**Three-unit CubeSat with its own deorbit motor**

**Who and why**
- Customers who fly small experiments, and must show that their satellite will leave orbit.
- Each is built to order by a small firm: 2 a year.

**What it must do**
- Carry three customer modules of 48 x 21 x 12 mm, at 5 V.
- Give at least 4 W from any long side that faces the sun.
- Keep the deorbit half alive for 10 days after the satellite's own power fails, with its own radio link. Both links are near 437 MHz.
- Spin up to 700 rpm within a week, without propellant, and stay in contact.
- Hold the centre of mass within 0.1 mm of the thrust line, adjustable on the finished satellite.

**What it must fit**
- 3U dispenser: 100 x 100 x 340.5 mm, corner guides 8.5 mm wide, 6.5 mm free beyond each side, and a free cylinder of 64 x 36 mm at one end.
- Sealed motor, inert version: diameter 78 mm, 108 mm to the nozzle's end, 0.9 kg, four M3 threads on a 34 mm circle, 20 mm pilot, and four M3 threads on a 41.5 mm circle in its rear closure.
- Sealed safe-and-arm unit, inert: diameter 64 mm, 54 mm over its flats, 37.5 mm high, 0.53 kg, 7.4 V. It takes the pilot and has a hole for a safety pin.

**Limits**
- At most 5 kg.
- Launch: 15 g in any direction.
- Frame at -10 to +40 °C in orbit.
- Three inhibits in each battery's supply until ejection.
- The sealed units arrive last. They are fitted and exchanged with frame and solar skin closed, and the safety lock in.
- It must hang on its long axis for radio and spin tests.

**Cost**
- Frame, mechanisms and bare boards under €40,000 a satellite.

**Maker**
- A small space workshop with machine tools, printers, sheet cutting and an electronics bench. Outside suppliers do castings, composites, springs, coatings, circuit boards and moulding.

## Design

**What loads it**

Launch gives 15 g. Spin gives more: 700 rpm is 73.3 rad/s, so at 50 mm from the axis the load is 73.3² × 0.05 = 269 m/s², or 27 g outward, and 36 g at the hinges, 65 mm out. Skin, boards and antenna hinges are therefore held against spin, and the heavy motor against launch.

The motor and safe-and-arm unit weigh 1.43 kg, and about 1.5 kg with their mount. At 15 g that is 220 N.

**Where the motor goes**

From the underside of the safe-and-arm unit to the nozzle's end is 153 mm. The nozzle takes the upper end, where it stands 22.5 mm past the rails. The rails' length gives three 98 mm bays with 16 mm gaps: platform electronics, deorbit electronics, motor.

| Choice | Taken | Rejected, and why |
|---|---|---|
| Fitting the motor | Cartridge lowered in from the upper end | Through a side: 153 mm doesn't pass the 86 mm between the upper ribs |
| Frame | Four rails, six ribs | One milled block: 9.2 kg of stock for each frame, and the built board stacks can't be laid in from the side |
| Spin-up | Magnetic coils | Wheel of 0.02 N m s: full at 0.02 / 0.0075 = 2.7 rad/s, or 25 rpm |
| Antennas | Hinged rods along the faces | Coiled tape 6 mm wide on a 1.6 mm board: 7.6 mm, and only 7.25 mm lies between rail end and rib |
| Tying the upper rods | Longer tips, to share the lower gap's release boards | Own boards in the upper gap: four more circuit boards, against four short tubes |

The last choice serves the cost aim, as do one outline for all stack boards and only two kinds of solar panel.

**Frame and motor cartridge**

The rails are angles with 3 mm walls. Their weakest section, at a countersunk hole, is about 31 mm². If one rail took the whole satellite at 15 g, it would see 662 N / 31 = 21 MPa. They slide in the dispenser, so their black anodising must be ordered as hard anodising.

The motor is bolted to a seat, with the safe-and-arm unit under it. The seat's 65.95 mm hub enters a 66 mm bore in the thrust bulkhead. Four M3 screws on an 86 mm circle hold it. Their heads clear the motor by 1.3 mm, so they are driven from above. The seat's arms reach 47.5 mm from the axis, and the top rib's corners leave 49.8 mm.

Six M2 and four M2.5 screws tie the bulkhead to the rails: 220 N / 26 mm² = 8.5 MPa in shear. Higher up, a ring with 0.15 mm play all round steadies the motor and lets it lengthen. Titanium washers slow the heat between motor and seat.

The safety pin lies flush in the unit, 30.6 mm from the axis at its furthest, so it passes the 66 mm bore while it locks the barrier. A puller screws into it from outside.

**Balance**

Nine stack connectors weigh 146 g and sit 39.7 mm off the axis: 5,800 g mm. A brass bar of 125 g on the opposite side counters most of it, and its taper counters part of the experiments' offset in x. Four brass trim discs of 13 g are reached through ports in the lower antenna board. Leaving out the two on one side moves the centre of mass by 2 × 13.3 × 33.5 / 4,500 = 0.20 mm.

**Antennas that open and spin**

A quarter wave at 437 MHz is 172 mm; the rods end 163 mm from their hinges. Four stand at each end, one set for each radio. The upper rods' release hooks are 223 mm from their hinges, so laminate sleeves lengthen those rods to 235 mm.

Each torsion spring (0.4 mm wire, 11 coils, 4 mm mean diameter) gives 1.7 N mm/rad. That is 3.9 N mm open and 8.0 N mm stowed. Lifting an upper rod through level on the ground needs about 2.5 N mm, where the spring gives 5.3.

At full spin the spring loses. A lower rod's tube pulls outward with 1.7 g × 73.3² × 0.11 m = 1.0 N at 63 mm, or 63 N mm. The rods swing towards radial, and a braid across each hinge keeps them fed. This stays open: if the link fails with the rods swung out, the hinges need eight latches.

A polymer line ties each rod. It crosses two melting resistors, one fed from each battery, so the deorbit half opens all rods by itself.

**Power, heat and inhibits**

Eleven of the twelve bay faces carry panels of 4.7 V × 0.5 A = 2.35 W. The twelfth is the service cover, with charge jacks, pull pins and a data socket. Each half has four 18650 cells: 7.4 V, 5.2 Ah. At 15 mA on average, with its heater off, the deorbit half lasts 5.2 / 0.015 = 347 h. Left on in the cold, the heater empties it in 5.2 × 7.4 / 2.2 = 17.5 h, and even while the platform lives it takes more than the 2 W of this battery's charger. The deorbit controller therefore switches the heater's supply, and opens it once the platform fails or only 4.2 Ah are left, enough for 4.2 / 0.015 = 280 h. The cells then cool with the frame. When the thermistor in the heater film reads below 0 °C, a transistor on the controller blocks the charging current; the charger still carries the load, and the cells can still discharge.

The packs stand on laminate washers. With an estimated loss of 0.12 W/K, the 2.2 W heater holds them 18 K above the frame.

Each battery passes four switches in series: one for its pull pin, and one for each of three spring plungers in the rail ends. The pull pins come out before launch, which leaves three open switches in the dispenser; two plungers would leave only two. Three plungers would push one-sidedly at ejection, so the fourth rail end has the same plunger and switch, unwired.

**Pieces and processes**

At two a year nothing repays tooling, so shapes come from bar, plate, tube and circuit board.

| Pieces | Material | Process |
|---|---|---|
| Rails | aluminium 7075-T6, black anodised | milled |
| Ribs, bulkhead, deck, seat, ring | aluminium 6061-T6 | milled |
| Cell cradles and clamps | 6061-T6, anodised | milled |
| Balance bar, trim masses | brass C360 | milled, turned |
| Panels, cover, all boards | FR4 | circuit board |
| Antenna rods; sleeves | gilded 6061-T6; laminate | sawn tube |
| Hinge forks; roots | 7075-T6; nickelled brass C360 | milled; turned and milled |
| Plungers, pull pins, safety pin, puller | stainless 303 | turned |
| Thermal washers | titanium grade 2 | turned |
| Antenna strip, hanger bar; other strips | 6061-T6; laminate | laser cut |

Milled corners get radii for the cutter. The sealed units, solar cells, coils, camera, sensors, switches, battery cells and connectors are bought.

**Leads**

Flat leads 1.2 mm thick run in a duct behind each face, 3 mm deep at front and back and 4.5 mm at the sides. The coaxes of the two radio antennas use the right duct; the navigation antenna's coax and the safe-and-arm lead use the left.

**Assembly and exchange**

1. Build both board stacks. Screw two rails to the platform stack, lay in the deorbit stack, bulkhead and ring, then close with the top rib and the other rails.
2. Fit harness, skin and lower antenna.
3. Lower in the locked cartridge, drive its four screws and plug in its lead through the left gap.
4. Fit port, puller, navigation antenna and upper antenna.
5. Trim the balance, and bolt the hanging fixture to the motor's rear closure.

To exchange the motor, the upper antenna and two gap strips come off; frame and panels stay.

**Check against the brief**

| Target | Verdict |
|---|---|
| Dispenser | Not yet met: rails 100 x 100 x 340.5 mm, but the tape on the front right rail adds 0.2 mm and must come off its sliding face; hinges stand out 6.1 mm, and the upper rods, bowed out by their pads, and the release line over them 6.4 as drawn, of 6.5 mm; nozzle 34 x 22.5 mm in 64 x 36 |
| 5 kg | Met by estimate: 4.5 kg, without the 0.35 kg fixture |
| Three modules at 5 V | Met; they run one at a time |
| 4 W a side | Met at the panels, before charger losses: 4.7 W on the front, which has two panels; 7 W on the others. Diode and charger must keep 4 / 4.7 = 85%, which isn't shown |
| 10 days alone | Met by calculation, as the controller switches the heater off: 14 days from a full battery, 11 from the 4.2 Ah at which the heater goes off. Ten days take 240 × 0.015 = 3.6 Ah; whether the cells give that at -10 °C is to be tested, and the 15 mA measured; if they fall short, the heater must go off earlier |
| 700 rpm in a week | To be tested: 0.2 A m² × 30 µT = 6 µN m needs 25 h at the best field angle; drag is unknown and must be worked out. Spin about the long axis, that of least inertia, decays into a flat spin as the hinged rods lose energy; nutation control isn't in the model yet and must be designed |
| Contact at full spin | To be tested, with the rods swung out |
| Centre of mass within 0.1 mm | To be measured; trim reaches 0.20 mm in x, 0.15 mm in y |
| 15 g | Met by calculation for the bulkhead's screws, 8.5 of about 120 MPa in shear, and the rails, 3 × 21 = 63 of about 500 MPa at a hole's edge; whole satellite to be tested |
| -10 to +40 °C | To be tested; cells at about +8 °C in the cold case only with both heaters on, which take 4.4 W where the panels give 3.3 W over an orbit, so the packs need better insulation; down to -10 °C in the deorbit half once its heater is off |
| Three inhibits | Met: four while the pull pin is in, three from then until ejection |
| Late fitting and exchange | Met: 64 mm unit through a 66 mm bore, 78 mm motor through the steady ring's 78.3 mm |
| Hanging on its axis | Met for hanging: 48 N / 20 mm² = 2.4 MPa in four M3 screws; not for spin at 700 rpm, where each logger cell pulls 0.048 × 73.3² × 0.058 = 15 N on masking tape and needs a clamp; radio tests to be proven without the fixture's 325 mm metal bar: it lies near the upper rods and is almost half a wave long, 2 × 172 = 344 mm |
| €40,000 | Not costed; served by shared release boards, two panel kinds and no tooling |

Weak spots: the hinges have only 0.4 mm to spare in the dispenser, and the upper rods and their release lines 0.1 mm. A 1.6 mm board may come 0.16 mm thicker, so the hooks must sit lower, and each tied rod must be gauged. The rods are delicate on the ground: 3 N across an upper rod's tip gives 3 × 222 / 2.13 = 313 MPa at its root, enough to bend it. The inert motor gives no thrust, so the thrust path must be checked again for a live one.

design.py (build123d, millimetres) builds the pieces and their assembly, and ends with product, the parts list, where each made piece names the folder of its shop programs. Its other words: bodies: what moves as one, the first standing still; joins: how the copies of a body hold; joints: a tree, each at 0 in the pose drawn; stops: copies that meet at the end of a range; followers: pushed along until they touch; springs: their two ends; cables: drawn only; order: each copy with the way it comes from, and how far; show: about six seconds of the product at work; stands: false if it is held, hung or bolted down; mounted: what a wall, door or bench holds; spins: how it spins; bends: pressed aside as the other moves; yearly: how many are made in a year; spec: the ratings, loads, sizes and flows of such a product; drives: what moves each axis. Part 1 of 3:

FILE: design.py
import math

from build123d import *


# Heights count from the lower rail ends. Faces are numbered 0 front (-y), 1 right (+x), 2 back, 3 left.
FRONT, RIGHT, BACK, LEFT = FACES = range(4)

# Threads and their holes
PITCH = {2: 0.4, 2.5: 0.45, 3: 0.5, 4: 0.7, 6: 1.0}
CLEAR = {2: 2.2, 2.5: 2.7, 3: 3.4, 6: 6.6}
SUNK_HEAD = {2: 4.5, 2.5: 5.6}  # ISO 10642
LEAD_IN = 0.5

# Rails: 3U CubeSat Design Specification, for the dispenser's guides
SIDE, LENGTH, RAIL, RAIL_EDGE = 100, 340.5, 8.5, 1
RAIL_WALL, RAIL_RELIEF = 3, 3.4  # angle section
HALF = SIDE / 2
INSIDE = HALF - RAIL_WALL  # ribs and decks seat here
SKIN = 49  # panels seat here
TOP_FOOT, FOOT_CHAMFER = 16, 0.8
TAB_HIGH, TAB_REACH, WEB_REACH, TAB_R = 8, 21, 15.5, 2.5  # behind the panels
TAB_SCREW_Y, TAB_PLAY = 33, 0.4
RAIL_SCREW_LINE = 44.75
RECESS = 0.25  # of the screw heads in the sliding faces: the largest head of ISO 10642 stays 0.1 below them

# Bays and ribs
BAY, BAY_PITCH, RIB_T = 98, 114, 6
BAY_Z = [LENGTH / 2 + k * BAY_PITCH for k in (-1, 0, 1)]
GAP_Z = [LENGTH / 2 + k * BAY_PITCH / 2 for k in (-1, 1)]
GAP = BAY_PITCH - BAY
RIB_OFFSET = (BAY - RIB_T) / 2
RIB_Z = [z + k * RIB_OFFSET for z in BAY_Z for k in (-1, 1)]
FOOT = BAY_Z[0] - BAY / 2
RIB_OPEN_X, RIB_OPEN_Y, RIB_GUSSET, RIB_R = 40.5, 42.5, 12.5, 4
SIDE_DUCT, SIDE_DUCT_HALF, FRONT_DUCT, FRONT_DUCT_HALF = 44.5, 22, 46, 17  # cable ducts
SEAT_HALF, TOP_NOTCH = 38, 40.8

# Screws that show on the rails: (face of the rail, hand of the rail, height, thread)
DECK_SCREWS = [("front", hand, z, 2.5) for hand in (1, -1) for z in (195, 203)]
CORNER_SCREWS = [("side", hand, z, 2.5) for hand in (1, -1) for z in RIB_Z[3:5]]
PINWHEEL = [("side", 1), ("front", -1)]
BULKHEAD_SCREWS = [("front", 1, 250.5, 2), ("front", -1, 250.5, 2), ("front", 1, 256, 2), *[(*p, 260, 2.5) for p in PINWHEEL]]
TRIM_Z = 272.5
TRIM_SCREWS = [(*p, TRIM_Z, 2.5) for p in PINWHEEL]
RING_Z, RING_SCREW_PITCH = 307, 5.5
RING_SCREWS = [(*p, RING_Z + a * RING_SCREW_PITCH / 2, 2) for p in PINWHEEL for a in (-1, 1)]
RAIL_SCREWS = DECK_SCREWS + CORNER_SCREWS + BULKHEAD_SCREWS + TRIM_SCREWS + RING_SCREWS

# Solar panels
PCB, PANEL_W, PANEL_R = 1.6, 82.5, 0.5
FRONT_SCREW_X, SIDE_SCREW_X = 31, 38.5
LOW_SCREW = 8  # on the side panels, whose screws lie under the stowed rods
CELL_W, CELL_H, CELL_T, CELL_CROP, CELL_GAP = 80, 40, 0.3, 13.5, 1
BUS_W, BUS_H, REAR_OFF, FOIL, FINGER_W, FINGER_LAP, FINGER_PITCH = 50, 2.5, 2, 0.1, 10, 1, 20
DIODE_X, ARCH_R, ARCH_H = FINGER_PITCH / 2, 7, 2
REAR_LAP, FINGER_OFF, DIODE_TAB = 2, 0.4, 4
PANEL_PLUG_Y = 4  # the two sockets on the back

# Cover, tape and strips
COVER_BOTTOM, COVER_TOP = 247.5, LENGTH - FOOT
COVER_Z = (COVER_BOTTOM + COVER_TOP) / 2
COVER_SCREW_X, COVER_SCREW_Z = 36, 250.5
JACKS, JACK = [(23.5, 317.3), (23.5, 308.6)], 6.5
PULL_PINS, PULL_HEAD, PULL_HEAD_T = [(23.5, 297.7), (26.5, 287.7)], 8, 3.2
PULL_D, PULL_LENGTH, PULL_GRIP, PULL_PLAY, TAG_HOLE, TAG_Z = 4, 10, 1.2, 0.4, 1.2, 1.8  # too short to reach the safe-and-arm unit
DETENT_AT, DETENT_W, DETENT_DEPTH = 2, 1.1, 0.3  # from a pin's tip
SOCKET_AT, SOCKET_W, SOCKET_H = (29, 272.4), 10, 4.5
SOCKET_POLE_X, SOCKET_POLE_PITCH = 7.2, 2.2  # three poles under each end of the flange
COVER_PLUGS = [(-12, 268), (12, 286)]
STRIP_H, STRIP_T = GAP - 0.6, 1.5
SAFETY_X, SAFETY_D, SAFETY_LENGTH, SAFETY_HEAD, SAFETY_HEAD_L = 12, 3, 18, 5, 7
SAFETY_CONE = (SAFETY_HEAD - SAFETY_D) / 2
PULLER_THREAD, PULLER_STUD, PULLER_RELIEF, PULLER_NECK, PULLER_OFF = 2.5, 4.5, 1.1, 1.9, 0.2
GUIDE_D, GUIDE_NECK, GUIDE_BORE, GUIDE_LENGTH = 9.525, 7.5, SAFETY_HEAD + 0.4, 20  # from 3/8 inch bar
PATCH_X, PATCH_HOLE, GROUND_T = 18, 3.4, 1.52
STRIP_SCREW, COVER_SCREW = 4, 6
TAPE_T, TAPE_LAP, TAPE_LAP_X, EDGE_TAPE_W, EDGE_TAPE_X = 0.2, 13, 1.5, 9, -3
CREASE_X, CREASE_W, CREASE_H = -16, 3, 0.8
RAIL_TAPE_Z, RAIL_TAPE_W, RAIL_TAPE_H = 287, 6, 12
REST_Y, REST_W, REST_H, REST_OUT = 5.2, 5, 3.5, 53  # under the middle of each stowed upper rod, which they bow out by 0.5

# Release boards
RELEASE_SCREW_X, RELEASE_SCREW_Y = 38, 5
HOOK_X, HOOK_SPAN, HOOK_WIRE, HOOK_HIGH, HOOK_R = 35, 9, 1, 1.7, 1.1
LINE_D, MELTERS, POST_AT = 0.3, [(28.5, 2.6), (26, 3.5)], (23, 3.6)  # along the release line
POST_SHANK, POST_NECK, POST_D, POST_LEVELS = 1, 1.5, 2.4, (0.6, 1, 2.3, 2.8)
KICK_AT, KICK_L, KICK_W, KICK_FREE, KICK_FOOT, KICK_TIP = (38, -1.8), 5.5, 2, 2.7, 3.5, 0.9
SUN_X, SUN_W, SUN_H, SUN_T, SUN_SCREW_Y = -7, 22, 13, 3.5, 4.3
ARMING_PLUG_AT, TEST_SOCKET_AT, CHARGE_SOCKET_AT = (-4, -4.5), (6, -4.5), (24.5, -3.5)
RELEASE_PLUG_X, SUN_PINS_AT = 10, (5.5, 4.3)

# Antennas: the rods are made for orbit, and bend from about 3 N across their ends
FEED_W, FEED_NOTCH = 99, 40.8
FEED_SCREWS = [(x, y) for x in (-24, 24) for y in (-46, 46)]
FEED_HOLE, FEED_PLUG_X, FEED_SPACER = 52, 32, 2.2
HINGE_X, HINGE_OUT, HINGE_Z, OPEN_ANGLE = 37, 53.8, 4.4, 42  # the forks stay 0.4 inside the dispenser's 6.5, and 0.95 short of the rail ends
STOW = 180 - OPEN_ANGLE
PIN_D, PIN_LENGTH, PIN_PLAY = 2, 14, 0.03
LUG_T, LUG_R, FORK_FOOT, FORK_BACK, FORK_STEP = 2, 2.3, 2.5, 12.2, 4
FORK_SCREWS = [(-6.9, 8.7), (1.1, 8.7)]
ROOT_D, ROOT_W, ROOT_COLLAR, ROOT_LENGTH, ROOT_END_D, ROOT_FLAT = 4.6, 4, 1.2, 13, 4.2, 5
ROOT_SHANK = [(ROOT_D / 2, ROOT_FLAT - 1), (ROOT_END_D / 2, ROOT_FLAT + 0.5), (ROOT_END_D / 2, ROOT_LENGTH)]
ROOT_BORE, ROOT_EYE, HOOK_HOLE = 3.1, 2.1, 0.6
ROD_D, ROD_END, TIP_D, TIP_END = 3, 163, 3.8, 235
ROD_WALL, ROD_START, TIP_WALL, TIP_START = 0.5, 6.5, 0.35, ROD_END - 8
HANG = ROD_END * math.cos(math.radians(OPEN_ANGLE)) + ROD_D / 2 * math.sin(math.radians(OPEN_ANGLE)) - HINGE_Z  # the lower tips are at z = 0
BUSH_D, BUSH_LENGTH, END_PLAY = 3.1, 5.7, 0.1
TORSION_WIRE, TORSION_R, TORSION_PITCH, TORSION_COILS, TORSION_PRELOAD = 0.4, 2, 0.44, 11, 130
TORSION_LEG, TORSION_EYE, TORSION_HOOK, TORSION_BEND = 3, 4.2, 2, 0.8

# Separation plungers
PLUNGER_AT, PLUNGER_D, PLUNGER_HEAD, PLUNGER_TRAVEL = 44.9, 5, 8, 6
STEM_D, STEM_TIP, BORE_DEPTH, SLIDE_PLAY = 2, 1.5, 14, 0.1
BORE_DRILLED = BORE_DEPTH - 0.15
CLIP_GROOVE, CLIP_T, CLIP_D, CLIP_GAP = 1.2, 0.3, 3.25, 1  # DIN 6799 at its largest, which passes the rail's walls at 0.47
CLIP_SLOT = 0.5  # the narrowest grooving blade
COIL_OUTER, COIL_WIRE, COIL_FITTED = 4.5, 0.45, BORE_DEPTH + PLUNGER_TRAVEL - PLUNGER_HEAD
SWITCH_AT, SWITCH_W, SWITCH_L, SWITCH_H, SWITCH_SCREWS = (-2.75, 7.5), 9.5, 12, 4.4, [(-5, 4), (-5, 11)]  # from the plunger's axis
LEVER_PIVOT, LEVER_L, LEVER_W, LEVER_T, LEVER_ANGLE = (0, 12, 4.2), 13.5, 3, 0.3, 17

# Board stacks: PC/104 CubeSat outline, holes and 104-pin connector
BOARD_X, BOARD_Y, BOARD_HOLE = 90.17, 95.89, 3.2
RODS = [(-40, -42.87), (40, -42.87), (-36.2, 42.87), (37.47, 42.87)]
BUS_AT, BUS_PITCH, BUS_COLUMNS, BUS_ROWS, BUS_HIGH = (0.64, 39.7), 2.54, 26, 4, 11
BOARD_NOTCH, BOARD_DUCT = (41.2, 46.7), 45.1
SPACER_D, SHORT, MEDIUM, LONG = 5.5, 3, 9, 14.9
SHIM_D, SHIM = 7, 0.5  # picked thicker or thinner, until the stack meets the holes in the rails
LEVEL = [RIB_T + SHIM + SHORT + k * (LONG + PCB) for k in range(5)]
PLATFORM_Z = [BAY_Z[0] - BAY / 2 + z for z in LEVEL]  # attitude, power, computer, radio, battery
DEORBIT_Z = [BAY_Z[1] - BAY / 2 + z for z in LEVEL[:4]]  # experiments, radio, controller, battery
PLATFORM_ROD, DEORBIT_ROD = 100, 92

# What the boards carry
TORQUER_L, TORQUER_D, TORQUER_SCREW = 58, 8, 26
TORQUERS = [(0, -36, 0), (-24, 0, 90)]
COIL_W, COIL_H, COIL_SCREW = 42, 6, 24
CAMERA_W, CAMERA_SCREWS = 22, [(-8, 8), (8, -8)]
SOLDER_PIN, SOLDER_HOLE, SOLDER_RELIEF = 0.7, 1, 2.3  # on the bought units, at the connector's pitch
PIN_ROW = [(k * BUS_PITCH, 0) for k in (-1.5, -0.5, 0.5, 1.5)]
COIL_PINS = [(x + 10, COIL_W / 2 - 2.5) for x, _ in PIN_ROW[1:3]]
SUN_PINS = [(SUN_PINS_AT[0] + a * BUS_PITCH / 2, SUN_PINS_AT[1] + b * BUS_PITCH / 2) for a in (-1, 1) for b in (-1, 1)]
TRIM_DISCS, DISC_D, DISC_T, DISC_SINK_D, DISC_SINK = [(x, y) for x in (-33.5, 33.5) for y in (-26, 26)], 13, 13, 6, 3
DISC_PORT = DISC_D + 1.5  # in the feed board
SHIELD_AT, SHIELD_X, SHIELD_Y, SHIELD_H, SHIELD_WALL, SHIELD_BOSS = (-2, -6), 56, 56, 7, 1.5, 6.5
SHIELD_SCREWS = [(a * (SHIELD_X - SHIELD_BOSS) / 2, b * (SHIELD_Y - SHIELD_BOSS) / 2) for a in (-1, 1) for b in (-1, 1)]
MODULES, MODULE_X, MODULE_Y, MODULE_H, MODULE_SCREW = [(16, y) for y in (-27, -4, 19)], 48, 21, 12, 20
CELL_D, CELL_L, CELL_PITCH, SEAT_D = 18.4, 65, 18.9, 18.85  # 18650, flat top; the seats take the largest, 18.6, in its wrap
CELL_CAP, CELL_EDGE, WRAP_T, END_RING_T = 7, 0.5, 0.1, 0.3
WRAP_D = CELL_D + 2 * WRAP_T
PACK_WASHER_D, PACK_WASHER_T = 4.8, 1  # with the straps and radiation a pack loses about 0.12 W/K, so its heater holds it 18 K above the frame
HEATER_Y, HEATER_W, HEATER_T, HEATER_LOW, HEATER_PLUG_X = 21, 20, 0.2, 4.5, 39.7
CELLS_X = [k * CELL_PITCH for k in (-1.5, -0.5, 0.5, 1.5)]
SADDLE_X, SADDLE_Y, CRADLE_BACK, CLAMP_BACK, CLAMP_X, CLAMP_EAR, CLAMP_CUSP = 89, 18, 2.5, 3, 80, 6, 5.5
SADDLE_SCREWS, PACK_SCREWS = [(x, y) for x in (-41.5, 41.5) for y in (-5, 5)], [(-42.5, 0), (42.5, 0)]
CRADLE_DEEP = CRADLE_BACK + WRAP_D / 2
CELL_Z = PACK_WASHER_T + CRADLE_DEEP
EAR_TOP = LONG - PACK_WASHER_T - CELL_Z  # from the cells' axes; it bears through a washer on the rib or deck above
SPLIT = EAR_TOP - CLAMP_EAR  # clamp and cradle meet here, which sets the pads' squeeze
PAD_T, PAD_SQUEEZE, PAD_ARC = 1.6, 0.5, 70
PAD_R = WRAP_D / 2 + PAD_T - PAD_SQUEEZE
STRAP_T, STRAP_W, STRAP_H, STRAP_LEG, STRAP_LEGS, STRAP_HOLE = 0.3, 25, 6, 1.6, 4, 2
STRAPS = [(x, y * (CELL_L + STRAP_T) / 2) for x in (-CELL_PITCH, CELL_PITCH) for y in (-1, 1)]
STRAP_PINS = [(x + a * STRAP_LEGS / 2, y) for x, y in STRAPS for a in (-1, 1)]

# The balance bar counters the stack connectors and the experiments, and brings the centre of mass onto the thrust line
BALANCE_X, BALANCE_OUT, BALANCE_LEFT, BALANCE_RIGHT, BALANCE_T = 72.5, 45, 25, 9, 12
BALANCE_SCREWS = [(-33.5, -41), (33.5, -41)]

# Deorbit unit: sealed units of a licensed supplier, in their inert versions, which give no thrust; and what holds them
DECK_BOTTOM, DECK_UNDER, DECK_T, DECK_POST = DEORBIT_Z[3] + PCB + MEDIUM, DEORBIT_Z[3] + PCB + LONG, 10, (32.5, 38)
DECK_TOP = DECK_UNDER + DECK_T
ARMING_D, ARMING_FLATS, ARMING_H, ARMING_FLANGE, ARMING_PCD, ARMING_SOCKET, ARMING_SOCKET_W, BARRIER_D = 64, 54, 37.5, 7, 54, 4.5, 15, 14
BULKHEAD_BOTTOM, BULKHEAD_T, BULKHEAD_TOP, BULKHEAD_POST = COVER_BOTTOM, 6, 263, 38
HUB_D, HUB_PLAY, SEAT_FLANGE_D, SEAT_FLANGE_T, SEAT_POCKET, SEAT_PCD, SEAT_ARM, SEAT_DOWEL_R = 66, 0.05, 72, 5, 60, 86, 9, 37.5
PILOT_D, PILOT_REACH, MOTOR_PCD, DOWEL_D, DOWEL_PRESS, DOWEL_PLAY = 20, 9.5, 34, 3, 0.03, 0.03
SEAL_D, SEAL_CORD, SEAL_GROOVE_D, SEAL_GROOVE_W, SEAL_DEPTH = 17, 1.5, 17.7, 2, 6.5  # O-ring 17 x 1.5
WASHER_D, WASHER_T = 7, 1.5
MOTOR_Z = BULKHEAD_BOTTOM + BULKHEAD_T + WASHER_T  # the motor's mounting face
MOTOR_D, MOTOR_WALL, MOTOR_DOME, MOTOR_TUBE, MOTOR_END, NOZZLE_D, NOZZLE_END = 78, 2, 26, 70, 78, 34, 108
RING_T, RING_D, RING_PAD, RING_ARM, RING_R, RING_PLAY = 10, 85, 31, 12.5, 3.3, 0.3
RING_BOTTOM = RING_Z - RING_T / 2
TRIM_T, TRIM_W, TRIM_H = 7.5, 18, 16

# Round end piece and hanging fixture: ground equipment, which comes off before flight
GUARD_Z = MOTOR_Z + MOTOR_END
NECK_D, NECK_H, DRUM_D, DRUM_H, FLANGE_D, FLANGE_T = 48, 17, 59, 18, 70, 5
GUARD_BORE, GUARD_ROOM, GUARD_FLOOR, GUARD_PCD = NOZZLE_D + 1, 50, 20, 41.5
GUARD_SET_Z, LID_PCD, LID_T, LID_PILOT = 26, 63.5, 5, 1.5
LID_Z = GUARD_Z + NECK_H + DRUM_H + FLANGE_T
BAR_W, BAR_L, BAR_T = 30, 325, 3.04
BAR_TOP = LID_Z + LID_T + BAR_T
EYE_Z, EYE_R, EYE_WIRE = 15, 9.5, 5
FIXTURE_CELL_Y, FIXTURE_CELL_D, FIXTURE_CELL_L = 58, 26, 50
LOGGER_Y, LOGGER_PLUG_Y, CLIP_Z, CORD_TOP = -98, -127, (445, 469), 560

ON, UNDER = (Align.CENTER, Align.CENTER, Align.MIN), (Align.CENTER, Align.CENTER, Align.MAX)
QUARTERS = [(1, 1), (-1, 1), (-1, -1), (1, -1)]
MOTOR_BOLTS, ARMING_SCREWS, SEAT_SCREWS = (PolarLocations(pcd / 2, 4, 45).locations for pcd in (MOTOR_PCD, ARMING_PCD, SEAT_PCD))
MOTOR_DOWEL, SEAT_DOWEL = Pos(MOTOR_PCD / 2, 0), Rot(0, 0, 45) * Pos(SEAT_DOWEL_R, 0)


# ---------------------------------------------------------------- features
def outline(corners):
    """A sketch through corners (x, y) or (x, y, radius)."""
    with BuildSketch() as sketch:
        Polygon(*[c[:2] for c in corners], align=None)
        for x, y, radius in (c for c in corners if len(c) > 2):
            fillet(sketch.vertices().sort_by_distance((x, y, 0))[0], radius)
    return sketch.sketch


def all_round(quarter):
    """The corners of an outline that is symmetric about both axes, from its first quarter."""
    return [(a * c[0], b * c[1], *c[2:]) for a, b in QUARTERS for c in quarter[:: a * b]]


def facing(point, normal):
    return Plane(point, z_dir=normal).location


def bore(d, depth):
    Cylinder(d / 2, depth, align=UNDER, mode=Mode.SUBTRACT)


def tapped(d, engaged):
    """A blind thread for a screw that goes so far in: the tap runs on past the tip, and the drill past the tap."""
    bore(d, engaged + 1.6 * PITCH[d])
    bore(d - PITCH[d], engaged + 3.2 * PITCH[d])


def countersunk(d, depth, recess=0):
    bore(CLEAR[d], depth)
    lead_in(CLEAR[d], (SUNK_HEAD[d] - CLEAR[d]) / 2 + recess)


def lead_in(d, size=LEAD_IN):
    Cone(d / 2, d / 2 + size, size, align=UNDER, mode=Mode.SUBTRACT)


def solder_pin():
    """A bought unit's pin, soldered on the far side of its board; the relief keeps the unit's base off the pad."""
    bore(SOLDER_RELIEF, 1)
    Cylinder(SOLDER_PIN / 2, 1, align=UNDER)
    Cylinder(SOLDER_PIN / 2, PCB + 1.2, align=ON)


def turned(corners):
    """A solid of revolution about z from corners (radius, z) or (radius, z, fillet)."""
    with BuildPart() as part:
        revolve(Plane.XZ * outline(corners), Axis.Z)
    return part.part


def tube(outer, inner, length):
    with BuildPart() as part:
        Cylinder(outer / 2, length, align=ON)
        Hole(inner / 2)
    return part.part


def rail_screw_places(screws, out=HALF - RECESS):
    """Where these screws pass the plane that lies so far out from the long axis, on all four rails."""
    line = RAIL_SCREW_LINE
    two = [facing((hand * line, -out, z), (0, -1, 0)) if face == "front" else facing((hand * out, -line, z), (hand, 0, 0)) for face, hand, z, _ in screws]
    return [Rot(0, 0, turn) * place for turn in (0, 180) for place in two]


def rail_screw_threads(screws, bottom, engaged=5):
    """The threads for these screws in a deck whose underside is at that height."""
    for screw in screws:
        with Locations(*[Pos(0, 0, -bottom) * place for place in rail_screw_places([screw], INSIDE)]):
            tapped(screw[3], engaged + RECESS)


# ---------------------------------------------------------------- frame
def rail(hand):
    """The origin is the outer corner of the lower end. hand 1: front right, -1: front left."""
    seat, line, web = HALF - SKIN, HALF - RAIL_SCREW_LINE, WEB_REACH
    edge = [(RAIL - 1, RIB_Z[0] - TAB_HIGH / 2)]
    for k, z in enumerate(RIB_Z):
        low, high = z - TAB_HIGH / 2, z + TAB_HIGH / 2
        edge += [(web if k in (2, 4) else RAIL, low, TAB_R)] * (k > 0) + [(TAB_REACH, low, 1), (TAB_REACH, high, 1), (web if k in (1, 3) else RAIL, high, TAB_R)]
    edge = [(seat, RIB_Z[0] - TAB_HIGH / 2 - TAB_R - 1), (RAIL, RIB_Z[0] - TAB_HIGH / 2 - TAB_R - 1), (RAIL, edge[0][1], TAB_R), *edge[1:], (RAIL, LENGTH - 1), (seat, LENGTH - 1)]
    with BuildPart() as part:
        with BuildSketch() as section:
            Rectangle(RAIL, RAIL, align=(Align.MAX, Align.MIN))
            fillet(section.vertices().sort_by_distance((0, 0, 0))[0], RAIL_EDGE)
        extrude(amount=LENGTH)
        # The angle's hollow, with a cutter relief at each foot
        with BuildSketch(Plane.YZ.offset(-RAIL_WALL)):
            with Locations((RAIL_WALL, FOOT)):
                Rectangle(RAIL, LENGTH - FOOT - TOP_FOOT, align=Align.MIN)
            with Locations((RAIL_WALL, FOOT + RAIL_RELIEF / 2), (RAIL_WALL, LENGTH - TOP_FOOT - RAIL_RELIEF / 2)):
                Circle(RAIL_RELIEF / 2)
        extrude(amount=-RAIL, mode=Mode.SUBTRACT)
        # Tabs for the ribs behind the side face, and for the gap boards behind the front face
        extrude(Plane.YZ.offset(-RAIL_WALL) * outline(edge), amount=RAIL_WALL - seat, dir=(1, 0, 0))
        with Locations(*[(-RAIL, seat, z) for z in GAP_Z]):
            Box(web - RAIL, RAIL_WALL - seat, GAP - TAB_PLAY, align=(Align.MAX, Align.MIN, Align.CENTER))
        # Lead-in for the dispenser on both outer faces, at both ends
        for end, way in ((0, 1), (LENGTH, -1)):
            corner = [(1, end + way * (FOOT_CHAMFER + 1)), (-FOOT_CHAMFER - 1, end - way), (1, end - way)]
            extrude(Plane.XZ * outline(corner), amount=RAIL + 1, both=True, mode=Mode.SUBTRACT)
            extrude(Plane.YZ * outline([(-a, b) for a, b in corner]), amount=RAIL + 1, both=True, mode=Mode.SUBTRACT)
        for face, _, z, d in (s for s in RAIL_SCREWS if s[1] == hand):
            with Locations(facing((-line, 0, z), (0, -1, 0)) if face == "front" else facing((0, line, z), (1, 0, 0))):
                countersunk(d, RAIL_WALL, RECESS)
        with Locations(*[facing((-seat, HALF - TAB_SCREW_Y, z), (1, 0, 0)) for z in RIB_Z]):
            countersunk(2.5, RAIL_WALL)
        with Locations(*[facing((-seat, HALF - SIDE_SCREW_X, z), (1, 0, 0)) for z in RIB_Z]):
            bore(CLEAR[2.5], RAIL_WALL)
        for z, x in ((GAP_Z[0] - RELEASE_SCREW_Y, RELEASE_SCREW_X), (GAP_Z[0] + RELEASE_SCREW_Y, RELEASE_SCREW_X), (GAP_Z[1], SIDE_SCREW_X)):
            with Locations(facing((-seat, HALF - x, z), (1, 0, 0)), facing((x - HALF, seat, z), (0, -1, 0))):
                bore(2, RAIL_WALL - seat)
        with Locations((PLUNGER_AT - HALF, HALF - PLUNGER_AT, LENGTH)):
            bore(PLUNGER_D + SLIDE_PLAY, BORE_DRILLED)
            bore(STEM_D + SLIDE_PLAY, TOP_FOOT)
            with Locations((0, 0, -BORE_DRILLED)):  # the drill's point centres the spring
                Cone(0, PLUNGER_D / 2, 0.3 * PLUNGER_D, align=UNDER, mode=Mode.SUBTRACT)
        if hand == -1:
            mirror(about=Plane.YZ, mode=Mode.REPLACE)
    return part.part


def make_right_rail():
    return rail(1)


def make_left_rail():
    return rail(-1)


def deck_outline(front=SKIN, notched=False):
    """What ribs and decks share: seats for rails and panels, and a cable duct in each side."""
    corner = [(INSIDE, TOP_NOTCH), (TOP_NOTCH, TOP_NOTCH, 1.8), (TOP_NOTCH, INSIDE - 0.8)] if notched else [(INSIDE, INSIDE, 1), (SEAT_HALF + 2, INSIDE, RIB_R)]
    return outline(all_round([(SIDE_DUCT, SIDE_DUCT_HALF, RIB_R), (INSIDE, SIDE_DUCT_HALF + INSIDE - SIDE_DUCT), *corner,
                              (SEAT_HALF, front), (FRONT_DUCT_HALF + front - FRONT_DUCT, front), (FRONT_DUCT_HALF, FRONT_DUCT, RIB_R)]))


def rib_opening():
    return outline(all_round([(RIB_OPEN_X, RIB_OPEN_Y - RIB_GUSSET, RIB_R), (RIB_OPEN_X - RIB_GUSSET, RIB_OPEN_Y, RIB_R)]))


def rib(kind):
    """A closed ring, with its underside at z = 0; kind is base, mid or top."""
    mid = RIB_T / 2
    with BuildPart() as part:
        extrude(deck_outline(notched=kind == "top"), amount=RIB_T)
        extrude(rib_opening(), amount=RIB_T, mode=Mode.SUBTRACT)
        with Locations(*[facing((a * FRONT_SCREW_X, b * SKIN, mid), (0, b, 0)) for a, b in QUARTERS]):
            tapped(2.5, 4.4)
        with Locations(*[facing((a * INSIDE, b * y, mid), (a, 0, 0)) for a, b in QUARTERS for y in (TAB_SCREW_Y, SIDE_SCREW_X)]):
            tapped(2.5, 4.4)
        if kind == "mid":
            rail_screw_threads([s for s in CORNER_SCREWS if s[2] == RIB_Z[3]], RIB_Z[3] - mid, engaged=3)
            with Locations(*PACK_SCREWS):
                Hole(CLEAR[2] / 2)
            with Locations(*BALANCE_SCREWS):
                Hole(CLEAR[2.5] / 2)
        else:
            with Locations(*FEED_SCREWS):
                Hole(2.5 / 2)
        if kind != "top":
            with Locations(*RODS):
                Hole((3 if kind == "base" else BOARD_HOLE) / 2)
    return part.part


def make_base_rib():
    return rib("base")


def make_rib():
    return rib("mid")


def make_top_rib():
    return rib("top")


def corner_posts(x, y):
    """Four posts that fill the deck's corners outside x and y."""
    with BuildSketch() as posts:
        with Locations(*[(a * (x + HALF) / 2, b * (y + HALF) / 2) for a, b in QUARTERS]):
            RectangleRounded(HALF - x, HALF - y, 2)
    return posts.sketch


def make_arming_deck():
    """Closes the deorbit stack under the safe-and-arm unit, and ties its battery to the rails."""
    high, shape = DECK_TOP - DECK_BOTTOM, deck_outline(front=SKIN - 1)
    with BuildPart() as part:
        extrude(shape, amount=high)
        extrude(shape - corner_posts(*DECK_POST), amount=high - DECK_T, mode=Mode.SUBTRACT)
        extrude(rib_opening(), amount=high, mode=Mode.SUBTRACT)
        with Locations(*RODS):
            Hole(BOARD_HOLE / 2)
        with Locations(*PACK_SCREWS):
            Hole(CLEAR[2] / 2)
        rail_screw_threads(DECK_SCREWS, DECK_BOTTOM)
    return part.part


def make_thrust_bulkhead():
    """Centres the motor's seat and leads its thrust into the rails; the safe-and-arm unit passes through its bore."""
    high, shape = BULKHEAD_TOP - BULKHEAD_BOTTOM, deck_outline()
    with BuildPart() as part:
        extrude(shape, amount=BULKHEAD_T)
        with BuildSketch() as posts:
            add(corner_posts(BULKHEAD_POST, BULKHEAD_POST))
            add(shape, mode=Mode.INTERSECT)
        extrude(amount=high)
        Hole(HUB_D / 2)
        with Locations((0, 0, BULKHEAD_T)):
            lead_in(HUB_D)
        with Locations(*SEAT_SCREWS):
            Hole(3 / 2)
        with Locations(SEAT_DOWEL):
            Hole((DOWEL_D - DOWEL_PRESS) / 2)
        with Locations(*[facing((a * COVER_SCREW_X, -SKIN, COVER_SCREW_Z - BULKHEAD_BOTTOM), (0, -1, 0)) for a in (-1, 1)]):
            tapped(2, 4.4)
        rail_screw_threads(BULKHEAD_SCREWS, BULKHEAD_BOTTOM)
    return part.part


def make_motor_seat():
    """Joins motor and safe-and-arm unit into one cartridge, which goes in last from the upper end. Its four screws are reached past the motor."""
    with BuildPart() as part:
        Cylinder((HUB_D - HUB_PLAY) / 2, BULKHEAD_T, align=ON)
        with BuildSketch(Plane.XY.offset(BULKHEAD_T)) as flange:
            Circle(SEAT_FLANGE_D / 2)
            for turn in (45, -45):
                SlotCenterToCenter(SEAT_PCD, SEAT_ARM, rotation=turn)
            fillet([v for v in flange.vertices() if abs(Vector(v).length - SEAT_FLANGE_D / 2) < 0.01 and min(abs(v.X), abs(v.Y)) > 1], RING_R)
            Circle(SEAT_POCKET / 2, mode=Mode.SUBTRACT)
        extrude(amount=SEAT_FLANGE_T)
        Hole(PILOT_D / 2)
        with Locations((0, 0, BULKHEAD_T)):
            lead_in(PILOT_D)
        with Locations(*MOTOR_BOLTS, *SEAT_SCREWS):
            Hole(CLEAR[3] / 2)
        with Locations(*ARMING_SCREWS):
            Hole(3 / 2)
        with Locations(MOTOR_DOWEL):
            Hole((DOWEL_D - DOWEL_PRESS) / 2)
        with Locations(SEAT_DOWEL):
            Hole((DOWEL_D + DOWEL_PLAY) / 2)
    return part.part


def make_steady_ring():
    """Holds the motor's tube on the long axis and lets it grow in length; carries the foot switches. The seat's arms pass through its notches."""
    half = [(18 + RING_ARM, 18), (RING_PAD + RING_ARM, RING_PAD, RING_R), (INSIDE, RING_PAD, 1)]
    arm = [*half, (INSIDE, INSIDE, 1), *[(c[1], c[0], *c[2:]) for c in half[::-1]]]
    with BuildPart() as part:
        with BuildSketch() as plan:
            Circle(RING_D / 2)
            with PolarLocations(0, 4):
                add(outline(arm))
            fillet([v for v in plan.vertices() if abs(Vector(v).length - RING_D / 2) < 0.01 and min(abs(v.X), abs(v.Y)) > 1], RING_R)
            Circle((MOTOR_D + RING_PLAY) / 2, mode=Mode.SUBTRACT)
            for turn in (45, -45):
                SlotCenterToCenter(SEAT_PCD, SEAT_ARM + 1, rotation=turn, mode=Mode.SUBTRACT)
        extrude(amount=RING_T)
        with Locations(*[Rot(0, 0, turn) * Pos(PLUNGER_AT + x, y - PLUNGER_AT, RING_T) for turn in (0, 90, 180, 270) for x, y in SWITCH_SCREWS]):
            tapped(2, 3.6)
        rail_screw_threads(RING_SCREWS, RING_BOTTOM)
    return part.part


def make_balance_bar():
    """Hangs under the deorbit stack's rib, across from the stack connectors; z = 0 is its upper face."""
    half = BALANCE_X / 2
    with BuildPart() as part:
        extrude(outline([(-half, -BALANCE_OUT, 1), (half, -BALANCE_OUT, 1), (half, BALANCE_RIGHT - BALANCE_OUT, 1), (-half, BALANCE_LEFT - BALANCE_OUT, 1)]), amount=-BALANCE_T)
        with Locations(*BALANCE_SCREWS):
            tapped(2.5, 6)
    return part.part


def make_trim_block():
    """Sits in a rail's angle; z = 0 is the face against the rail."""
    with BuildPart() as part:
        with BuildSketch():
            with Locations((RAIL_SCREW_LINE - INSIDE + TRIM_W / 2, 0)):
                RectangleRounded(TRIM_W, TRIM_H, 1)
        extrude(amount=-TRIM_T)
        Hole(2.5 / 2)
    return part.part


def make_trim_disc():
    """Goes in and out through its port in the lower feed board, on the finished satellite. It is drawn at full length, and faced shorter to trim the balance."""
    with BuildPart() as part:
        Cylinder(DISC_D / 2, DISC_T, align=UNDER)
        Hole(BOARD_HOLE / 2)
        bore(DISC_SINK_D, DISC_SINK)
    return part.part


def make_feed_spacer():
    return tube(SPACER_D, CLEAR[2.5], FEED_SPACER)


def make_short_spacer():
    return tube(SPACER_D, BOARD_HOLE, SHORT)


def make_medium_spacer():
    return tube(SPACER_D, BOARD_HOLE, MEDIUM)


def make_spacer():
    return tube(SPACER_D, BOARD_HOLE, LONG)


def make_thermal_washer():
    return tube(WASHER_D, BOARD_HOLE, WASHER_T)


# ---------------------------------------------------------------- skin
def plate(shape, holes, thick=PCB):
    """A board or strip on z = 0, with holes (x, y, diameter)."""
    with BuildPart() as part:
        with BuildSketch():
            add(shape)
            for d in {h[2] for h in holes}:
                with Locations(*[h[:2] for h in holes if h[2] == d]):
                    Circle(d / 2, mode=Mode.SUBTRACT)
        extrude(amount=thick)
    return part.part


def sheet(high):
    return outline(all_round([(PANEL_W / 2, high / 2, PANEL_R)]))


def panel_holes(x):
    return [(a * x, b * RIB_OFFSET, CLEAR[2.5]) for a, b in QUARTERS]


def make_front_panel():
    return plate(sheet(BAY), panel_holes(FRONT_SCREW_X))


def make_side_panel():
    return plate(sheet(BAY), panel_holes(SIDE_SCREW_X))


def make_solar_cell():
    """Minus is a strip along the upper edge of its face, plus is its back. It is drawn with its bed of adhesive, in which the tabs lie."""
    w, h = CELL_W / 2, CELL_H / 2
    with BuildPart() as part:
        extrude(outline([(-w, -h), (w, -h), (w, h - CELL_CROP), (w - CELL_CROP, h), (CELL_CROP - w, h), (-w, h - CELL_CROP)]), amount=CELL_T)
        for x, y, wide in ((0, -h, BUS_W), (DIODE_X, h, DIODE_TAB)):
            with Locations((x, y)):
                Box(wide + 2 * FOIL, 2 * (REAR_LAP + FOIL), FOIL, align=ON, mode=Mode.SUBTRACT)
        with Locations(*[(a * DIODE_X, ARCH_H - ARCH_R - h, CELL_T) for a in (-1, 1)]):  # two arches in the cover glass
            bore(2 * ARCH_R, FOIL)
    return part.part


# A finger that steps up from the panel onto a cell's face, clear of its edge; y counts from that edge
FRONT_FINGER = [(FINGER_OFF, 0), (CELL_GAP, 0), (CELL_GAP, FOIL), (FINGER_OFF + FOIL, FOIL), (FINGER_OFF + FOIL, CELL_T + FOIL), (-FINGER_LAP, CELL_T + FOIL), (-FINGER_LAP, CELL_T), (FINGER_OFF, CELL_T)]


def interconnect(start, wide, finger):
    """A silver strip on the panel, with three fingers."""
    with BuildPart() as part:
        with Locations((0, start + wide / 2)):
            Box(BUS_W, wide, FOIL, align=ON)
        for k in (-1, 0, 1):
            extrude(Plane.YZ.offset(k * FINGER_PITCH) * outline(finger), amount=FINGER_W / 2, both=True)
    return part.part


def make_bus_bar():
    """The panel's minus, from the upper cell's face."""
    return interconnect(CELL_GAP, BUS_H, FRONT_FINGER)


def make_cell_link():
    """From the lower cell's face to the upper cell's back."""
    return interconnect(CELL_GAP, REAR_LAP, FRONT_FINGER)


def make_rear_bar():
    """The panel's plus, from the lower cell's back."""
    return interconnect(-REAR_OFF - BUS_H, BUS_H, [(-REAR_OFF, 0), (REAR_LAP, 0), (REAR_LAP, FOIL), (-REAR_OFF, FOIL)])


def make_bypass_diode():
    """Lies on a cell's face contact; its tab goes round the edge to the back."""
    top = 2 * FOIL
    tab = [(0, top), (0, FOIL), (FOIL, FOIL), (FOIL, FOIL - CELL_T), (-REAR_LAP, FOIL - CELL_T), (-REAR_LAP, -CELL_T), (top, -CELL_T), (top, top)]
    with BuildPart() as part:
        with BuildSketch():
            Trapezoid(8, 2.4, 55, rotation=180, align=(Align.CENTER, Align.MIN))
        extrude(amount=top)
        extrude(Plane.YZ * outline(tab), amount=DIODE_TAB / 2, both=True)
    return part.part


RELEASE_HOLES = [(a * RELEASE_SCREW_X, b * RELEASE_SCREW_Y, CLEAR[2]) for a, b in QUARTERS]
HOOK_HOLES = [(a * HOOK_X + b * HOOK_SPAN / 2, 0, HOOK_WIRE + 0.2) for a, b in QUARTERS]
POST_HOLES = [(a * POST_AT[0], POST_AT[1], POST_SHANK + 0.2) for a in (-1, 1)]
SUN_HOLES = [(SUN_X, b * SUN_SCREW_Y, CLEAR[2]) for b in (-1, 1)]
SUN_PIN_HOLES = [(SUN_X + x, y, SOLDER_HOLE) for x, y in SUN_PINS]


def make_release_board():
    return plate(sheet(STRIP_H), RELEASE_HOLES + HOOK_HOLES + POST_HOLES + SUN_HOLES + SUN_PIN_HOLES)


def make_service_release_board():
    return plate(sheet(STRIP_H), RELEASE_HOLES + HOOK_HOLES + POST_HOLES)


def make_line_hook():
    """A staple of brass wire: the release line is tied to its outer leg, and draws the stowed rod down on it."""
    top, half = PCB + HOOK_HIGH - HOOK_WIRE / 2, HOOK_SPAN / 2
    with BuildPart() as part:
        with BuildLine(Plane.XZ) as path:
            FilletPolyline((-half, 0), (-half, top), (half, top), (half, 0), radius=HOOK_R)
        with BuildSketch(Plane.XY):
            with Locations((-half, 0)):
                Circle(HOOK_WIRE / 2)
        sweep(path=path.line)
    return part.part


def make_line_post():
    """The release line's anchor: the lower neck keeps the line down on the melting resistors, and the upper takes its hitches."""
    shank, neck, r, tip = POST_SHANK / 2, POST_NECK / 2, POST_D / 2, -PCB - 0.6
    low, collar, head, top = POST_LEVELS
    return turned([(0, tip), (shank, tip), (shank, 0), (neck, 0), (neck, low), (r, low), (r, collar), (neck, collar), (neck, head), (r, head), (r, top), (0, top)])


def make_kick_spring():
    """The stowed rod presses it down to the hook's height, and its tip onto a pad, which reports the rod as stowed.
    It throws the rod off with 0.7 N, and draws the melted line out."""
    half, low = KICK_L / 2, FOIL / 2
    with BuildPart() as part:
        with BuildLine(Plane.XZ) as path:
            FilletPolyline((KICK_FOOT - half, low), (-half, low), (-half, 1.1), (KICK_AT[0] - HINGE_X, KICK_FREE), (half, KICK_TIP), radius=0.5)
        with BuildSketch(Plane.YZ.offset(KICK_FOOT - half)):
            Rectangle(KICK_W, FOIL, align=(Align.CENTER, Align.MIN))
        sweep(path=path.line)
    return part.part


def make_sun_sensor():
    with BuildPart() as part:
        with BuildSketch():
            RectangleRounded(SUN_W, SUN_H, 1.5)
        extrude(amount=SUN_T)
        with Locations((5.5, 0, SUN_T)):
            Cone(0.5, 2, 1.2, align=UNDER, mode=Mode.SUBTRACT)
        with Locations(*[(0, y) for _, y, _ in SUN_HOLES]):
            Hole(CLEAR[2] / 2)
        with Locations(*[facing((*p, 0), (0, 0, -1)) for p in SUN_PINS]):
            solder_pin()
    return part.part


def socket(wide, high, deep, mouth):
    with BuildPart() as part:
        Box(wide, high, deep, align=ON)
        with Locations((0, 0, deep)):
            Box(*mouth, deep - 1, align=UNDER, mode=Mode.SUBTRACT)
    return part.part


def make_arming_plug():
    with BuildPart() as part:
        Box(13, 5.5, 4, align=ON)
        chamfer(part.faces().sort_by(Axis.Z)[-1].edges(), 0.5)
        with Locations((0, 0, 4)):
            Box(1, 5.5, 0.8, align=UNDER, mode=Mode.SUBTRACT)
    return part.part


def make_test_socket():
    return socket(5.5, 5.5, 3.5, (4, 4))


def make_charge_socket():
    return socket(17, 6, 3.5, (8, 3))


STRIP_HOLES = [(a * SIDE_SCREW_X, 0, CLEAR[2]) for a in (-1, 1)]


def make_filler_strip():
    return plate(sheet(STRIP_H), STRIP_HOLES, STRIP_T)


def make_port_strip():
    """On the back face: carries the safety pin's guide."""
    return plate(sheet(STRIP_H), STRIP_HOLES + [(SAFETY_X, 0, GUIDE_NECK + 0.2)], STRIP_T)


def make_pin_guide():
    """Leads the puller across the gap to the safety pin, and both out again; z = 0 is the strip's outer face."""
    inner, neck, r = GUIDE_BORE / 2, GUIDE_NECK / 2, GUIDE_D / 2
    return turned([(inner, 0), (neck, 0), (neck, -STRIP_T), (r, -STRIP_T), (r, -GUIDE_LENGTH), (inner, -GUIDE_LENGTH)])


def make_antenna_strip():
    """On the left face: the navigation antenna's ground plane, screwed to the rails."""
    return plate(sheet(STRIP_H), STRIP_HOLES + [(PATCH_X, 0, PATCH_HOLE)], GROUND_T)


def make_patch_antenna():
    with BuildPart() as part:
        with BuildSketch():
            RectangleRounded(13, 13, 1.5)
        extrude(amount=5)
        with Locations((0, 0, 5)):
            Box(9, 9, FOIL, align=ON)
    return part.part


def make_amber_tape():
    """Two lengths that lap in the middle, drawn as one."""
    high = COVER_BOTTOM - BAY_Z[1] - BAY / 2 - 0.2
    with BuildPart() as part:
        Box(PANEL_W, high, TAPE_T, align=ON)
        with Locations((TAPE_LAP_X, 0, TAPE_T)):
            Box(TAPE_LAP, high, TAPE_T, align=ON)
        with BuildSketch(Plane.XZ):
            with Locations((CREASE_X, TAPE_T)):
                Trapezoid(CREASE_W, CREASE_H, 35, align=(Align.CENTER, Align.MIN))
        extrude(amount=high / 2, both=True)
    return part.part


def make_rail_tape():
    with BuildPart() as part:
        Box(RAIL_TAPE_W, RAIL_TAPE_H, TAPE_T, align=ON)
    return part.part


def rod_rest(under):
    """A soft pad that halves the span of a stowed upper rod, and keeps it off screws and cells in launch. It stands on something so thick."""
    with BuildPart() as part:
        with BuildSketch():
            RectangleRounded(REST_W, REST_H, 1)
        extrude(amount=REST_OUT - SKIN - under)
    return part.part


def make_rod_rest():
    return rod_rest(STRIP_T)


def make_front_rod_rest():
    """On the tape, over the rail's tab."""
    return rod_rest(TAPE_T)


def make_edge_tape():
    """Folded round the middle of a feed board's edge; y counts inward from that edge."""
    with BuildPart() as part:
        with Locations((0, -TAPE_T, -TAPE_T)):
            Box(EDGE_TAPE_W, 6, PCB + 2 * TAPE_T, align=(Align.CENTER, Align.MIN, Align.MIN))
        Box(EDGE_TAPE_W, 6, PCB, align=(Align.CENTER, Align.MIN, Align.MIN), mode=Mode.SUBTRACT)
    return part.part


COVER_HOLES = [*[(a * FRONT_SCREW_X, RIB_Z[5] - COVER_Z, CLEAR[2.5]) for a in (-1, 1)], *[(a * COVER_SCREW_X, COVER_SCREW_Z - COVER_Z, CLEAR[2]) for a in (-1, 1)],
               *[(x, z - COVER_Z, PULL_D + PULL_PLAY) for x, z in PULL_PINS]]


def cover_outline():
    with BuildSketch() as shape:
        add(sheet(COVER_TOP - COVER_BOTTOM))
        with Locations(*[(x, z - COVER_Z) for x, z in JACKS]):
            RectangleRounded(JACK + 0.2, JACK - 0.8, 1, mode=Mode.SUBTRACT)
        with Locations((SOCKET_AT[0], SOCKET_AT[1] - COVER_Z)):
            RectangleRounded(SOCKET_W + 0.2, SOCKET_H + 0.2, 1, mode=Mode.SUBTRACT)
    return shape.sketch


def make_cover():
    return plate(cover_outline(), COVER_HOLES)


def make_charge_jack():
    """Stands on the cover's back, with its nose in the window."""
    with BuildPart() as part:
        Box(JACK + 3, JACK + 0.5, 7, align=UNDER)
        with BuildSketch():
            RectangleRounded(JACK, JACK - 1, 1)
        extrude(amount=PCB)
        with Locations((0, 0, PCB)):
            bore(3.5, 7)
    return part.part


def make_service_socket():
    """Its flange lies on the cover's face. It brings out both stacks' serial lines, each with its ground."""
    with BuildPart() as part:
        with BuildSketch():
            RectangleRounded(18, 7, 2)
        extrude(amount=0.8)
        with BuildSketch():
            RectangleRounded(SOCKET_W, SOCKET_H, 1)
        extrude(amount=-7)
        with BuildSketch(Plane.XY.offset(0.8)):
            SlotOverall(7.5, 3)
        extrude(amount=-6, mode=Mode.SUBTRACT)
        with Locations((-7, 0, 0.8), (7, 0, 0.8)):
            bore(1.6, 0.5)
    return part.part


def make_pin_switch():
    with BuildPart() as part:
        Box(11, 7, 9.5, align=UNDER)
        bore(PULL_D + SLIDE_PLAY, 9)
    return part.part


def detent_tip(d, length):
    """The profile of a pin's tip, with the groove for a ball detent."""
    r, tip = d / 2, -length
    low, high = tip + DETENT_AT, tip + DETENT_AT + DETENT_W
    return [(0, tip), (r - LEAD_IN, tip), (r, tip + LEAD_IN), (r, low), (r - DETENT_DEPTH, low), (r - DETENT_DEPTH, high), (r, high)]

def tagged_pin(shank):
    """A shank's profile under a head, whose cross hole takes the wire of a remove-before-flight tag."""
    with BuildPart() as part:
        add(turned([*shank, (PULL_HEAD / 2 - PULL_GRIP, 0), (PULL_HEAD / 2, PULL_GRIP), (PULL_HEAD / 2, PULL_HEAD_T), (0, PULL_HEAD_T)]))
        with Locations(facing((0, 0, TAG_Z), (1, 0, 0))):
            Hole(TAG_HOLE / 2)
    return part.part


def make_pull_pin():
    return tagged_pin([*detent_tip(PULL_D, PULL_LENGTH), (PULL_D / 2, 0)])


def make_safety_pin():
    """Lies flush in the safe-and-arm unit, so that it locks the barrier all the way as the cartridge is built, fitted and changed.
    Its cone keeps it from turning while the puller is screwed in."""
    head = SAFETY_HEAD / 2
    with BuildPart() as part:
        add(turned([*detent_tip(SAFETY_D, SAFETY_LENGTH), (SAFETY_D / 2, -SAFETY_HEAD_L - SAFETY_CONE), (head, -SAFETY_HEAD_L), (head, 0), (0, 0)]))
        tapped(PULLER_THREAD, PULLER_STUD)
    return part.part


PULLER_LENGTH = SKIN + STRIP_T + PULLER_OFF - ARMING_FLATS / 2


def make_pin_puller():
    """Screws into the safety pin through the port, and carries its tag; the pin can only be drawn with it."""
    r, stud, neck = SAFETY_HEAD / 2, PULLER_THREAD / 2, PULLER_NECK / 2
    shoulder, tip = -PULLER_LENGTH, -PULLER_LENGTH - PULLER_STUD
    return tagged_pin([(0, tip), (neck, tip), (stud, tip + stud - neck), (stud, shoulder - PULLER_RELIEF), (neck, shoulder - PULLER_RELIEF), (neck, shoulder),
                       (r - LEAD_IN, shoulder), (r, shoulder + LEAD_IN), (r, 0)])


# ---------------------------------------------------------------- antennas
FEED_FACE = FOOT - FEED_SPACER - PCB  # the lower feed board's outer face
FORK_TOP = FEED_FACE - HINGE_Z  # the fork's foot bears on it
FORK_OUTER = ROOT_W / 2 + END_PLAY / 2 + LUG_T
FORK_INNER = FORK_OUTER - PIN_LENGTH
FORK_HOLES = [(*(Rot(0, 0, 90 * k) * Pos(HINGE_X + x, y - HINGE_OUT)).position,)[:2] for k in FACES for x, y in FORK_SCREWS]
FEED_HOLES = [(*p, CLEAR[2.5]) for p in FEED_SCREWS] + [(*p, CLEAR[2]) for p in FORK_HOLES]


def feed_outline():
    with BuildSketch() as shape:
        add(outline(all_round([(FEED_W / 2, FEED_NOTCH), (FEED_NOTCH, FEED_NOTCH, 1), (FEED_NOTCH, FEED_W / 2)])))
        Circle(FEED_HOLE / 2, mode=Mode.SUBTRACT)
        with Locations(*TRIM_DISCS):
            Circle(DISC_PORT / 2, mode=Mode.SUBTRACT)
    return shape.sketch


def make_feed_board():
    return plate(feed_outline(), FEED_HOLES)


def make_hinge_fork():
    """The origin is on the pin, in the rod's plane. The slot's floor is the stop of the open rod."""
    low = FORK_TOP - FORK_FOOT
    side = [(-0.5, low), (FORK_BACK, low), (FORK_BACK, FORK_TOP), (FORK_STEP, FORK_TOP), (FORK_STEP, LUG_R), (-LUG_R, LUG_R, LUG_R), (-LUG_R, low + 1.8)]
    with BuildPart() as part:
        extrude(Plane.YZ.offset(FORK_INNER) * outline(side), amount=PIN_LENGTH, dir=(1, 0, 0))
        with Locations(Rot(STOW, 0, 0) * Pos(FORK_INNER + LUG_T, -ROOT_D / 2, 0)):
            Box(PIN_LENGTH - 2 * LUG_T, 10, 20, align=(Align.MIN, Align.MIN, Align.CENTER), mode=Mode.SUBTRACT)
        with Locations(facing((0, 0, 0), (1, 0, 0))):
            Hole((PIN_D + PIN_PLAY) / 2)
        with Locations(*FORK_SCREWS):
            Hole(2 / 2)
    return part.part


def make_rod_root():
    """z runs along the rod from the pin. The collar meets the stop; the small cross hole takes the spring's hook."""
    r, nose = ROOT_D / 2, ROOT_W / 2
    with BuildPart() as part:
        add(turned([(0, -nose), (r, -nose), *ROOT_SHANK, (0, ROOT_LENGTH)]))
        with BuildSketch(Plane.YZ):
            with Locations((0, ROOT_COLLAR)):
                Rectangle(2 * ROOT_D, 2 * ROOT_D, align=(Align.CENTER, Align.MAX))
            Circle(nose, mode=Mode.SUBTRACT)
            Rectangle(ROOT_W, ROOT_COLLAR, align=(Align.CENTER, Align.MIN), mode=Mode.SUBTRACT)
        extrude(amount=r, both=True, mode=Mode.SUBTRACT)
        with Locations(*[(a * (ROOT_W + r) / 2, 0, ROOT_FLAT) for a in (-1, 1)]):
            Box(r, ROOT_D, 2 * ROOT_FLAT, align=UNDER, mode=Mode.SUBTRACT)
        with Locations((0, 0, ROOT_LENGTH)):
            bore(ROOT_BORE, ROOT_LENGTH - ROD_START)
        with Locations(facing((0, 0, 0), (1, 0, 0))):
            Hole(ROOT_EYE / 2)
        with Locations(facing((0, 0, TORSION_EYE), (1, 0, 0))):
            Hole(HOOK_HOLE / 2)
    return part.part


def make_antenna_rod():
    return tube(ROD_D, ROD_D - 2 * ROD_WALL, ROD_END - ROD_START)


def make_rod_tip():
    """A sleeve that lengthens an upper rod to reach its release line, and hardly changes its tuning."""
    return tube(TIP_D, TIP_D - 2 * TIP_WALL, TIP_END - TIP_START)


def make_spring_bush():
    return tube(BUSH_D, PIN_D + SLIDE_PLAY, BUSH_LENGTH)


# The torsion spring, in the root's axes: one leg lies on the fork's stop face, the other hooks into the root.
COIL_END = -ROOT_W / 2 - 0.8
COIL_START = COIL_END - TORSION_COILS * TORSION_PITCH + 0.04
EYE_ANGLE = math.degrees(math.asin(TORSION_R / TORSION_EYE))
LEG_ANGLE = -math.degrees(math.atan((ROOT_D / 2 - TORSION_R - TORSION_WIRE / 2) / TORSION_LEG))
LEG_ROOT = Rot(LEG_ANGLE, 0, 0) * Pos(COIL_START, -TORSION_R, 0)
HOOK_ROOT = Rot(-EYE_ANGLE, 0, 0) * Pos(COIL_END, -TORSION_R, 0)
LEG_TIP, HOOK_TIP = (LEG_ROOT * Pos(0, 0, -TORSION_LEG)).position, Vector(COIL_END + TORSION_HOOK, 0, TORSION_EYE)


def make_torsion_spring():
    r = TORSION_WIRE / 2
    with BuildPart() as part:
        with BuildSketch(Plane.YZ.offset(COIL_START - r)):
            Circle(TORSION_R + r + 0.01)
            Circle(TORSION_R - r - 0.01, mode=Mode.SUBTRACT)
        extrude(amount=COIL_END - COIL_START + 2 * r + 0.01)
        with Locations(Pos(0.01, 0, 0) * LEG_ROOT):
            Cylinder(r, TORSION_LEG, align=UNDER)
        with BuildLine() as hook:
            FilletPolyline(HOOK_ROOT.position, (COIL_END, 0, TORSION_EYE), HOOK_TIP, radius=TORSION_BEND)
        with BuildSketch(Plane(HOOK_ROOT)):
            Circle(r)
        sweep(path=hook.line)
    return part.part


# ---------------------------------------------------------------- separation plungers
def make_plunger():
    """Steel with a dry film, against the rail's aluminium. z = 0 is the underside of the rail's foot, where the clip stops it."""
    r, stem, top = PLUNGER_D / 2, STEM_D / 2, TOP_FOOT + PLUNGER_TRAVEL
    return turned([(0, -STEM_TIP), (stem, -STEM_TIP), (stem, -CLIP_SLOT), (CLIP_GROOVE / 2, -CLIP_SLOT), (CLIP_GROOVE / 2, 0), (stem, 0), (stem, top - PLUNGER_HEAD),
                   (r, top - PLUNGER_HEAD), (r, top, 1), (0, top)])


def make_plunger_spring():
    return tube(COIL_OUTER, COIL_OUTER - 2 * COIL_WIRE, COIL_FITTED)


def make_foot_switch():
    """The origin is under the plunger. One pole is in each battery's stop circuit; the fourth switch is unwired, and only evens the push at ejection."""
    with BuildPart() as part:
        with Locations(SWITCH_AT):
            Box(SWITCH_W, SWITCH_L, SWITCH_H, align=ON)
        with Locations((0, SWITCH_AT[1], SWITCH_H)):
            Box(LEVER_W + 0.2, SWITCH_L, 0.9, align=UNDER, mode=Mode.SUBTRACT)
        with Locations(*SWITCH_SCREWS):
            Hole(CLEAR[2] / 2)
    return part.part


def make_switch_button():
    """The switch's lever, about its pivot. The plunger presses it through its last 3.3; both poles open in the first 0.7 of that, and the rest is overtravel."""
    with BuildPart() as part:
        Cylinder(0.6, LEVER_W, rotation=(0, 90, 0))
        with Locations(Rot(-LEVER_ANGLE, 0, 0)):
            Box(LEVER_W, LEVER_L, LEVER_T, align=(Align.CENTER, Align.MAX, Align.CENTER))
    return part.part


# ---------------------------------------------------------------- board stacks
BUS_PINS = [(BUS_AT[0] + p.position.X, BUS_AT[1] + p.position.Y) for p in GridLocations(BUS_PITCH, BUS_PITCH, BUS_COLUMNS, BUS_ROWS).locations]
ROD_HOLES = [(*p, BOARD_HOLE) for p in RODS]
TORQUER_HOLES = [(x + a * TORQUER_SCREW * (turn == 0), y + a * TORQUER_SCREW * (turn == 90), CLEAR[2]) for x, y, turn in TORQUERS for a in (-1, 1)]
COIL_HOLES = [(0, a * COIL_SCREW, CLEAR[2]) for a in (-1, 1)] + [(*p, CLEAR[2]) for p in CAMERA_SCREWS]
DISC_HOLES = [(*p, BOARD_HOLE) for p in TRIM_DISCS]
SHIELD_HOLES = [(SHIELD_AT[0] + x, SHIELD_AT[1] + y, CLEAR[2]) for x, y in SHIELD_SCREWS]
MODULE_HOLES = [(x + a * MODULE_SCREW, y, CLEAR[2]) for x, y in MODULES for a in (-1, 1)]
